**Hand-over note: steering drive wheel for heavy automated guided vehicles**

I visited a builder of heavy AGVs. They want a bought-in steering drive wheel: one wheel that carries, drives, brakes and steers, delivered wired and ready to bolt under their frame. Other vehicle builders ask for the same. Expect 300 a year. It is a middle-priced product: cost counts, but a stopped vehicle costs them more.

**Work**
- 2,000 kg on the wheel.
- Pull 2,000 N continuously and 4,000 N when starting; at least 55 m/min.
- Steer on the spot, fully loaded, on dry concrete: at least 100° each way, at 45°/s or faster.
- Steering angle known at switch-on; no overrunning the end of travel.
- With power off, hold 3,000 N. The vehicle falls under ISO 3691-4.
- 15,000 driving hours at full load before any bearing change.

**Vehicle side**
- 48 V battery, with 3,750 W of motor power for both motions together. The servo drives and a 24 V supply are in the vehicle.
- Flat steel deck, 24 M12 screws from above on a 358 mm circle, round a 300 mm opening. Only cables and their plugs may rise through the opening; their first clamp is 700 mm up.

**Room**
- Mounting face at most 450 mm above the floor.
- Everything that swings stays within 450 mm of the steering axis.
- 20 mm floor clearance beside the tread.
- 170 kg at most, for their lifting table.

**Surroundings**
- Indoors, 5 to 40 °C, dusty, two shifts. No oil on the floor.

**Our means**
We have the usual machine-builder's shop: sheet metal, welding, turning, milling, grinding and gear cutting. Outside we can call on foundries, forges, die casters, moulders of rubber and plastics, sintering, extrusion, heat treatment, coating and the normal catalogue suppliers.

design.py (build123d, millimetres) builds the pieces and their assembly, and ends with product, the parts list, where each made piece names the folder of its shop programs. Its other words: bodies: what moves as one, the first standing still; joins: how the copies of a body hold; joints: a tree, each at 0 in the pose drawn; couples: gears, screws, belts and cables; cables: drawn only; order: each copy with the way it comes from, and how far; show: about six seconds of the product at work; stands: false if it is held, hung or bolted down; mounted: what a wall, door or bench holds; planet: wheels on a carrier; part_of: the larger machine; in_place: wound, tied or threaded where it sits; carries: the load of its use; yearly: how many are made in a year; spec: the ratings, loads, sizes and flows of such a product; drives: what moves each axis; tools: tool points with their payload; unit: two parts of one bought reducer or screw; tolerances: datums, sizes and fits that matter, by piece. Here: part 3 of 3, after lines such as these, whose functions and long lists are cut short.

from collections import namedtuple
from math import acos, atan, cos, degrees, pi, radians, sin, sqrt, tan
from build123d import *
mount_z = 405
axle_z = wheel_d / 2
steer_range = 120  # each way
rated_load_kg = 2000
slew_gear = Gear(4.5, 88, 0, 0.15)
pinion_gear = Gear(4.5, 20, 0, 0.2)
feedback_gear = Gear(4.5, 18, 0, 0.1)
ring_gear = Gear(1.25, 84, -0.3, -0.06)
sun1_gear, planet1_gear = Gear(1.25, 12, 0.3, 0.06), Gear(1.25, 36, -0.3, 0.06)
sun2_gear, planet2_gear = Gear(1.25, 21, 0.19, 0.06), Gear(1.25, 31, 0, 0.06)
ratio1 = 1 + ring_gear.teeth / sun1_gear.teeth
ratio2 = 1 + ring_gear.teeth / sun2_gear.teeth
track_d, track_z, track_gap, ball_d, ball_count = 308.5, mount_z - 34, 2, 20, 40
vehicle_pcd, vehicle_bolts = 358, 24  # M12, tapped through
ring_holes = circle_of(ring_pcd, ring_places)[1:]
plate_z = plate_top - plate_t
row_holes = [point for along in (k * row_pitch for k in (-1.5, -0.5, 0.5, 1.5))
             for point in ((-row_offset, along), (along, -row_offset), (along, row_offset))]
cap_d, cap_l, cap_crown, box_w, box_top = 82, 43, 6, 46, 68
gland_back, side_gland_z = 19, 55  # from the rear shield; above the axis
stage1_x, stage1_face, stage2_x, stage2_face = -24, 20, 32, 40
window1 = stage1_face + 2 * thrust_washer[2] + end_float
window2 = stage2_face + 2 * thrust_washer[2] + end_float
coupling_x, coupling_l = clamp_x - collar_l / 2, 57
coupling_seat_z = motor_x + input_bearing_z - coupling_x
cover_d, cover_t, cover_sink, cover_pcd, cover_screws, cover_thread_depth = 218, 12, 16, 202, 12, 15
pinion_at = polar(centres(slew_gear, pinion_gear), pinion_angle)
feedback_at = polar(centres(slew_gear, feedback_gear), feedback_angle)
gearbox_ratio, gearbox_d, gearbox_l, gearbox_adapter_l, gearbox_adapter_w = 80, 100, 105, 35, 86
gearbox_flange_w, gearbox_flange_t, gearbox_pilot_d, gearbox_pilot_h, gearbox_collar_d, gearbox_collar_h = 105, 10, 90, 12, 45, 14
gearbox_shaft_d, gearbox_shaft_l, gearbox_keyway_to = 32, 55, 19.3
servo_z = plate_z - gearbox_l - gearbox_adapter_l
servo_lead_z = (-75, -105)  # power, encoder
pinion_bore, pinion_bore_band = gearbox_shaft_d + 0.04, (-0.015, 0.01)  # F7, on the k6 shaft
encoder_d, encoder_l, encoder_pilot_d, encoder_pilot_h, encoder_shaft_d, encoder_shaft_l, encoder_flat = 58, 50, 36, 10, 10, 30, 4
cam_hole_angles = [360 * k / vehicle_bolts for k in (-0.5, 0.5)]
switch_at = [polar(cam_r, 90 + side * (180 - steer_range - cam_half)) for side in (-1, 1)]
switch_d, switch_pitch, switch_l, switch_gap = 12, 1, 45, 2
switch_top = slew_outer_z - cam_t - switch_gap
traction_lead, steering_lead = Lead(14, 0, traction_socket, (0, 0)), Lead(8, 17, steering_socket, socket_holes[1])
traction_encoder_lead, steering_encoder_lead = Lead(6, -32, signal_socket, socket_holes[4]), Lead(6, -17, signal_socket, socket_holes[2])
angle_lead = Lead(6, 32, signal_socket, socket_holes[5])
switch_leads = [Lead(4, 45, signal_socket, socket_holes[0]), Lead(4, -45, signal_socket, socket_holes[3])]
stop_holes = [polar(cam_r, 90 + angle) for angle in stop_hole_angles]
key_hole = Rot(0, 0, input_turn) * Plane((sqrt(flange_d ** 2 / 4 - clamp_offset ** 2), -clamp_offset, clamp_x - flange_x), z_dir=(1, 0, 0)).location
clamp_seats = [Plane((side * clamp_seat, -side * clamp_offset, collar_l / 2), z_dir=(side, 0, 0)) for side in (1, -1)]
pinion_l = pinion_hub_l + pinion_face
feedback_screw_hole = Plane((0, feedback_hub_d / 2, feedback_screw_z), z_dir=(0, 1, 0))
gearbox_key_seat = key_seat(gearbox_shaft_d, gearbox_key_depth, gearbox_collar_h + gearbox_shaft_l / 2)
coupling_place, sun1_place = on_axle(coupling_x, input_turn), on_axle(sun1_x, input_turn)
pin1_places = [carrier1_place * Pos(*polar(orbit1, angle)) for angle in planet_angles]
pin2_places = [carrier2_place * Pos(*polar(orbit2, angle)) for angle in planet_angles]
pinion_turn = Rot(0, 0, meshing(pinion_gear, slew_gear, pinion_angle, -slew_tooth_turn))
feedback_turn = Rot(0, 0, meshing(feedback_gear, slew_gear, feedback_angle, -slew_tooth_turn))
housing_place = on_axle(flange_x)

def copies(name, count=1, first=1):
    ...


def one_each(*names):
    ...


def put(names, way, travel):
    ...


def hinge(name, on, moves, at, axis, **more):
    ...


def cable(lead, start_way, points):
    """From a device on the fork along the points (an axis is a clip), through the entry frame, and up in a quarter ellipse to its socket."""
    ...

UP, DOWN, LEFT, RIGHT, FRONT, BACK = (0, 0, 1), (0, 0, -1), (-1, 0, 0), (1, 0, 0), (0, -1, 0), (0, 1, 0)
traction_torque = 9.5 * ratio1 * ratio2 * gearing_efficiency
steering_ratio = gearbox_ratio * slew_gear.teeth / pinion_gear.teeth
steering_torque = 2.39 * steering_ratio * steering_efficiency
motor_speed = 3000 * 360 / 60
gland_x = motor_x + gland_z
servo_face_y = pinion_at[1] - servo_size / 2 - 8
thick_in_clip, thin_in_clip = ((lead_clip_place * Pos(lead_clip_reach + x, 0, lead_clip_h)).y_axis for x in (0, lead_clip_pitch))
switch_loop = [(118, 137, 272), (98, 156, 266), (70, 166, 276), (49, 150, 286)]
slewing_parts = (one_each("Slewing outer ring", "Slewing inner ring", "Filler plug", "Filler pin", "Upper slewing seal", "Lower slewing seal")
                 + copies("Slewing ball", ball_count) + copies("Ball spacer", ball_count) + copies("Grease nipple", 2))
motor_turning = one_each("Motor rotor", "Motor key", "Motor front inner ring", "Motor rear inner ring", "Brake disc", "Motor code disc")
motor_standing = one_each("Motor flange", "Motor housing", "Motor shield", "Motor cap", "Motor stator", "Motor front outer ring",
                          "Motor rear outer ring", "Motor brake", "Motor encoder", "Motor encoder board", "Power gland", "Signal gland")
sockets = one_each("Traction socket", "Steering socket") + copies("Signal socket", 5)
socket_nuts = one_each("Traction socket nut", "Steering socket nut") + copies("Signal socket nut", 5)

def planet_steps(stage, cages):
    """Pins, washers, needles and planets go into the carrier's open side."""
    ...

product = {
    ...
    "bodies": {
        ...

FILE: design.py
        "wheel": (one_each("Hub", "Tread", "Hub seal", "Hub cover", "Cover O-ring", "Far bearing inner ring", "Output carrier", "Output carrier plate")
                  + [copy for name, count in {
                      "Hub bearing outer ring": 2, "Cover screw": cover_screws, "Cover washer": cover_screws, "Oil plug": 2, "Carrier screw": 3,
                      "Bonded seal": 3, "Output plate screw": 3, "Second pin": 3, "Second thrust washer": 6}.items() for copy in copies(name, count)]),
        "first carrier": (one_each("First carrier", "First carrier plate", "Second sun", "Thrust button", "Retaining button")
                          + copies("First plate screw", 3) + copies("First pin", 3) + copies("First thrust washer", 6)),
        "traction rotor": (motor_turning + copies("Clamp screw", 2)
                           + one_each("Input coupling", "First sun", "Coupling circlip", "Input bearing inner ring")),
        **{f"first planet {k}": [f"First planet-{k}", f"First needle cage-{k}"] for k in (1, 2, 3)},
        **{f"second planet {k}": [f"Second planet-{k}"] + copies("Second needle cage", 2, 2 * k - 1) for k in (1, 2, 3)},
        "pinion": one_each("Gearbox output", "Steering pinion", "Pinion key", "End washer", "Pinion screw"),
        "steering rotor": one_each("Steering motor rotor", "Gearbox input"),
        "feedback gear": one_each("Angle encoder shaft", "Feedback gear", "Feedback set screw"),
    },
    "joins": [
        # MAG fillet welds inside the fork, and butt seams ground flush at its front and back; the beads are not drawn
        *[["Top plate-1", other, "weld"] for other in one_each("Motor cheek", "Far cheek", "Front web", "Rear web")],
        *[[web, cheek, "weld"] for web in one_each("Front web", "Rear web") for cheek in one_each("Motor cheek", "Far cheek")],
        *[[f"Dowel-{k}", "Motor cheek-1" if k < 3 else "Far cheek-1", "press"] for k in (1, 2, 3, 4)],
        ["Tread-1", "Hub-1", "overmould"],
        *[[ring, "Hub-1", "press"] for ring in copies("Hub bearing outer ring", 2)],
        ["Hub seal-1", "Hub-1", "press"],
        ["Input seal-1", "Motor adapter-1", "press"],
        ["Far bearing inner ring-1", "Hub cover-1", "press"],
        ["Input bearing inner ring-1", "Input coupling-1", "press"],
        ["First sun-1", "Input coupling-1", "press"],
        *[[button, "Second sun-1", "press"] for button in one_each("Thrust button", "Retaining button")],
        *[[pin, "First carrier-1", "press"] for pin in copies("First pin", 3)],
        *[[pin, "Output carrier-1", "press"] for pin in copies("Second pin", 3)],
        ["Input coupling-1", "Motor rotor-1", "clamp"],
        # The circlips are sprung into their grooves with pliers
        ["Housing circlip-1", "Ring gear housing-1", "snap"],
        ["Coupling circlip-1", "Input coupling-1", "snap"],
        ["Adapter circlip-1", "Motor adapter-1", "snap"],
    ],
    "tolerances": {"Steering pinion": {"datums": [[0, (gearbox_shaft_d + gearbox_collar_d) / 4, 0], [0, 0, pinion_l / 2]],
                                       "features": [{"at": [0, 0, pinion_l / 2], "d": pinion_bore, "size": list(pinion_bore_band)}]}},
    "joints": [
        hinge("steering", "vehicle", "fork", (0, 0, track_z), UP, range=[-steer_range, steer_range]),
        hinge("traction", "fork", "wheel", (0, 0, axle_z), RIGHT),
        hinge("first carrier", "fork", "first carrier", (stage1_x, 0, axle_z), RIGHT),
        hinge("traction rotor", "fork", "traction rotor", (coupling_x + coupling_seat_z, 0, axle_z), RIGHT),
        *[hinge(f"first planet {k}", "first carrier", f"first planet {k}", (place * Pos(0, 0, window1 / 2)).position, RIGHT)
          for k, place in enumerate(pin1_places, 1)],
        *[hinge(f"second planet {k}", "wheel", f"second planet {k}", (place * Pos(0, 0, window2 / 2)).position, RIGHT)
          for k, place in enumerate(pin2_places, 1)],
        hinge("pinion", "fork", "pinion", (*pinion_at, plate_z), UP),
        hinge("steering rotor", "fork", "steering rotor", (*pinion_at, servo_z), UP),
        hinge("feedback gear", "fork", "feedback gear", (*feedback_at, plate_z), UP),
    ],
    "couples": [
        *[{"follows": f"second planet {k}", "drive": "traction", "ratio": -ring_gear.teeth / planet2_gear.teeth,
           "between": [f"Second planet-{k}", "Ring gear housing-1"], "planet": True} for k in (1, 2, 3)],
        {"follows": "first carrier", "drive": "traction", "ratio": ratio2, "between": ["Second sun-1", "Second planet-1"], "planet": True},
        *[{"follows": f"first planet {k}", "drive": "first carrier", "ratio": -ring_gear.teeth / planet1_gear.teeth,
           "between": [f"First planet-{k}", "Ring gear housing-1"], "planet": True} for k in (1, 2, 3)],
        {"follows": "traction rotor", "drive": "first carrier", "ratio": ratio1, "between": ["First sun-1", "First planet-1"], "planet": True},
        {"follows": "pinion", "drive": "steering", "ratio": slew_gear.teeth / pinion_gear.teeth,
         "between": ["Steering pinion-1", "Slewing outer ring-1"]},
        {"follows": "steering rotor", "drive": "pinion", "ratio": gearbox_ratio, "between": ["Gearbox input-1", "Gearbox output-1"], "unit": True},
        # The feedback gear turns only the encoder; all of the steering torque passes through the pinion.
        {"follows": "feedback gear", "drive": "steering", "ratio": slew_gear.teeth / feedback_gear.teeth,
         "between": ["Feedback gear-1", "Slewing outer ring-1"]},
    ],
    "drives": [
        {"joint": "steering", "by": ["Steering motor case-1", "Steering motor rotor-1"], "rated": round(steering_torque),
         "peak": round(2 * steering_torque), "speed": round(motor_speed / steering_ratio), "brake": False},
        {"joint": "traction", "by": ["Motor stator-1", "Motor rotor-1"], "rated": round(traction_torque),
         "peak": round(2 * traction_torque), "speed": round(motor_speed / ratio1 / ratio2), "brake": True},
    ],
    "tools": [{"on": "Slewing outer ring-1", "at": [0, 0, mount_z], "payload_kg": rated_load_kg}],
    "carries": [{"on": ["Tread-1"], "newtons": rated_load_kg * 9.81, "way": list(UP)}],
    # The battery, the dual servo drive and the stop relay are in the vehicle; the unit's wiring ends at the bridge.
    # Rails:   48 V from the battery through a 125 A fuse and the main contactor: 92 A rated, 184 A peak for both motors.
    #          24 V from the vehicle's converter through a 3 A fuse: brake 1 A, angle encoder and switches 0.2 A.
    #          5 V, 0.5 A from the drive: both motor encoders.
    # Cable 1: drive axis A -> traction socket -> traction motor (3 x 10 mm2, thin-wall cores for 150 C, shield earthed, 72 A, 144 A peak) and its brake (2 x 0.75 mm2).
    # Cable 2: traction encoder -> signal socket -> drive axis A (5 V, data pair, shield).
    # Cable 3: drive axis B -> steering socket -> steering motor (3 x 2.5 mm2, shield earthed, 20 A, 40 A peak).
    # Cable 4: steering motor's encoder -> signal socket -> drive axis B (5 V, data pair, shield).
    # Cable 5: angle encoder -> signal socket -> the vehicle's CAN bus (24 V, 0 V, CAN pair).
    # Cables 6 and 7: limit switches -> signal sockets -> the limit inputs of axis B (24 V, 0 V, output).
    # The stop button drops the contactor, both axes' torque enable and the brake's output, so that the brake's springs hold the wheel.
    # The drive's current limits guard the motor cables, which are screened.
    # All seven leads turn with the fork, gripped at device, entry frame and socket: steering neither pulls nor twists them.
    # Each comes made up with its socket, which passes the rear web's window and the plate's hole before the frame is closed.
    # The vehicle's torsion cables plug in from above, within 48 of the steering axis, and rise 700 free to their first clamp:
    # at 120 degrees they twist 171 degrees a metre, of the 180 that they bear, and need 5 mm of slack.
    "cables": [
        cable(traction_lead, UP, [
            (gland_x, 0, axle_z + box_top + 28), (-346, 6, 262), (-308, 18, 280), (-268, 34, 287), (-223, 55, 291),
            (-187, 72, 279), (-161, 89, 245), (-149, 101, 200), thick_in_clip, (-128, 136, 127), (-105, 163, 120), (-77, 181, 136),
            (-47, 182, 182), (-30, 180, 237), (-8, 157, 276)]),
        cable(traction_encoder_lead, FRONT, [
            (gland_x, -box_w / 2 - 17, axle_z + side_gland_z), (-365, -64, 198), (-371, -71, 219),
            (-369, -62, 242), (-359, -48, 262), (-346, -34, 282), (-319, -14, 302), (-278, 12, 316), (-231, 42, 318),
            (-191, 74, 298), (-160, 100, 259), (-143, 117, 218), thin_in_clip, (-129, 139, 141), (-111, 155, 143), (-87, 162, 176),
            (-62, 158, 216), (-39, 150, 268)]),
        cable(steering_lead, FRONT, [(0, servo_face_y, servo_z + servo_lead_z[0]), (3, 173, 117), (10, 162, 144), (22, 168, 200), (20, 155, 267)]),
        cable(steering_encoder_lead, FRONT, [
            (0, servo_face_y, servo_z + servo_lead_z[1]), (-2, 175, 86), (-8, 165, 114), (-12, 164, 168), (-13, 155, 225), (-16, 143, 276)]),
        cable(angle_lead, DOWN, [(*feedback_at, plate_z - encoder_l - 8), (106, 196, 237), (74, 172, 233), (41, 149, 274)]),
        *[cable(lead, DOWN, [(*switch, switch_top - switch_l)] + [(side * x, y, z) for x, y, z in switch_loop])
          for side, switch, lead in zip((1, -1), switch_at, switch_leads)],
    ],
    # Screws without a spring washer are set with thread locker. The hub takes about 0.5 l of VG 220 gear oil, up to the input bearing's lowest balls
    "order": [
        # This weldment is stress-relieved; then all its seats, bores and threads are cut, and it is painted, before anything is fitted.
        {"group": "fork", "steps": [
            {"put": ["Top plate-1"]},
            put(copies("Dowel", 4), DOWN, 20),
            put(one_each("Motor cheek", "Far cheek"), DOWN, 20),
            put("Front web-1", FRONT, 30), put("Rear web-1", BACK, 30)]},
        {"put": ["@fork"]},
        put("Grommet-1", UP, 25), put("Cable guard-1", DOWN, 230), put(copies("Guard screw", 2), DOWN, 15),

        {"group": "output stage", "steps": [
            {"put": ["Output carrier-1"]}, *planet_steps("Second", 2),
            put("Output carrier plate-1", LEFT, 15), put(copies("Output plate screw", 3), LEFT, 25),
            put("Hub cover-1", RIGHT, 25), put(copies("Bonded seal", 3), RIGHT, 40), put(copies("Carrier screw", 3), RIGHT, 40),
            put("Cover O-ring-1", LEFT, 80)]},
        {"group": "first stage", "steps": [
            {"put": ["First carrier-1"]}, put("Second sun-1", RIGHT, 20), put("Retaining button-1", LEFT, 35), put("Thrust button-1", RIGHT, 10),
            *planet_steps("First", 1), put("First carrier plate-1", LEFT, 15), put(copies("First plate screw", 3), LEFT, 25)]},

        {"group": "wheel", "steps": [
            {"put": ["Hub-1"]}, {"put": ["Tread-1"], "in_place": "poured"},
            put(["Hub bearing inner ring-1", "Hub bearing outer ring-1"], LEFT, 45), put("Hub seal-1", LEFT, 20),
            put(["Hub bearing inner ring-2", "Hub bearing outer ring-2"], RIGHT, 65),
            put("Ring gear housing-1", LEFT, 160), put("Housing circlip-1", RIGHT, 45),
            put("@output stage", RIGHT, 95), put(copies("Cover washer", cover_screws), RIGHT, 10), put(copies("Cover screw", cover_screws), RIGHT, 35),
            put(copies("Oil plug", 2), RIGHT, 20), put("@first stage", LEFT, 165),
            put(one_each("Far bearing inner ring", "Far bearing outer ring"), RIGHT, 25)]},
        put("@wheel", DOWN, 220),

        {"group": "input shaft", "steps": [
            {"put": ["First sun-1"]}, put("Input coupling-1", LEFT, 25),
            *[put(f"Clamp screw-{k}", (coupling_place * seat.location).z_axis.direction, 35) for k, seat in enumerate(clamp_seats, 1)]]},
        {"group": "input", "steps": [
            {"put": ["Motor adapter-1"]}, put("Adapter O-ring-1", RIGHT, 35),
            put(one_each("Input bearing inner ring", "Input bearing outer ring"), RIGHT, 25), put("Adapter circlip-1", RIGHT, 10),
            put("Input seal-1", LEFT, 60), put("@input shaft", LEFT, 120), put("Coupling circlip-1", RIGHT, 45)]},
        put("@input", LEFT, 120),
        put(copies("Housing washer", len(row_holes)), LEFT, 10), put(copies("Housing screw", len(row_holes)), LEFT, 40),
        # The wheel hangs free while the cap finds its place on the far bearing and is tightened.
        put("Bearing cap-1", RIGHT, 45), put(copies("Cap washer", 6), RIGHT, 10), put(copies("Cap screw", 6), RIGHT, 30),
        # The two clamp screws go in loose. Once the motor is on, each is turned to the key hole, with the brake released, and tightened.
        put(motor_standing + motor_turning, LEFT, 60),
        put(copies("Motor washer", 4), LEFT, 10), put(copies("Motor screw", 4), LEFT, 40),
        put("Key hole plug-1", (housing_place * key_hole).z_axis.direction, 15),

        put("Stop block-1", UP, 10), put(copies("Stop screw", len(stop_holes)), UP, 35),
        {"group": "steering drive", "steps": [
            {"put": one_each("Gearbox case", "Gearbox output", "Gearbox input")},
            put(one_each("Steering motor case", "Steering motor rotor"), DOWN, 40), put(copies("Steering motor screw", 4), DOWN, 25)]},
        put("@steering drive", DOWN, 72), put(copies("Gearbox washer", 4), DOWN, 10), put(copies("Gearbox screw", 4), DOWN, 30),
        put("Pinion key-1", (pinion_turn * gearbox_key_seat.location).z_axis.direction, 10),
        put("Steering pinion-1", UP, 60), put("End washer-1", UP, 20), put("Pinion screw-1", UP, 40),
        put(one_each("Angle encoder case", "Angle encoder shaft"), DOWN, 35), put(copies("Encoder screw", 3), UP, 25),
        put("Feedback gear-1", UP, 25), put("Feedback set screw-1", (feedback_turn * feedback_screw_hole.location).z_axis.direction, 14),
        put(copies("Limit switch", 2), DOWN, 30), put(copies("Switch nut", 2), DOWN, 32),

        {"group": "slewing ring", "steps": [{"put": slewing_parts}, put("Limit cam-1", DOWN, 15), put(copies("Cam screw", len(cam_hole_angles)), DOWN, 30)]},
        put("@slewing ring", UP, 65), put(copies("Ring screw", len(ring_holes)), UP, 85),
        {"group": "connectors", "steps": [
            {"put": ["Connector bridge-1"]}, put(sockets, DOWN, 25), put(socket_nuts, UP, 20)]},
        put(copies("Standoff", 4), UP, 15), put("@connectors", UP, 60), put(copies("Bridge screw", 4), UP, 20),
        {"put": ["Entry frame-1"], "path": [[0, 45, 0], [0, 0, -250]]}, put(copies("Frame screw", 4), BACK, 30),
        put("Lead clip-1", LEFT, 25), put("Clip screw, thread lock-1", LEFT, 25),
    ],
    "show": [
        {"move": {"traction": 360}, "seconds": 1.2, "steady": True},
        {"move": {"steering": 75, "traction": 780}, "seconds": 1.6},
        {"move": {"steering": -60, "traction": 1440}, "seconds": 2.8},
        {"move": {"steering": 0, "traction": 1800}, "seconds": 1.4},
    ],
    # The watts are those of both motors' shafts.
    "spec": {"grams": 135000, "size": [None, None, mount_z], "volts": 48, "watts": 3750,
             "mates": [["Slewing outer ring-1", f"PCD {vehicle_pcd}"]],
             "loads": [{"joint": "traction", "newton_metres": round(2 * traction_torque)},
                       {"joint": "steering", "newton_metres": round(2 * steering_torque)}]},
}
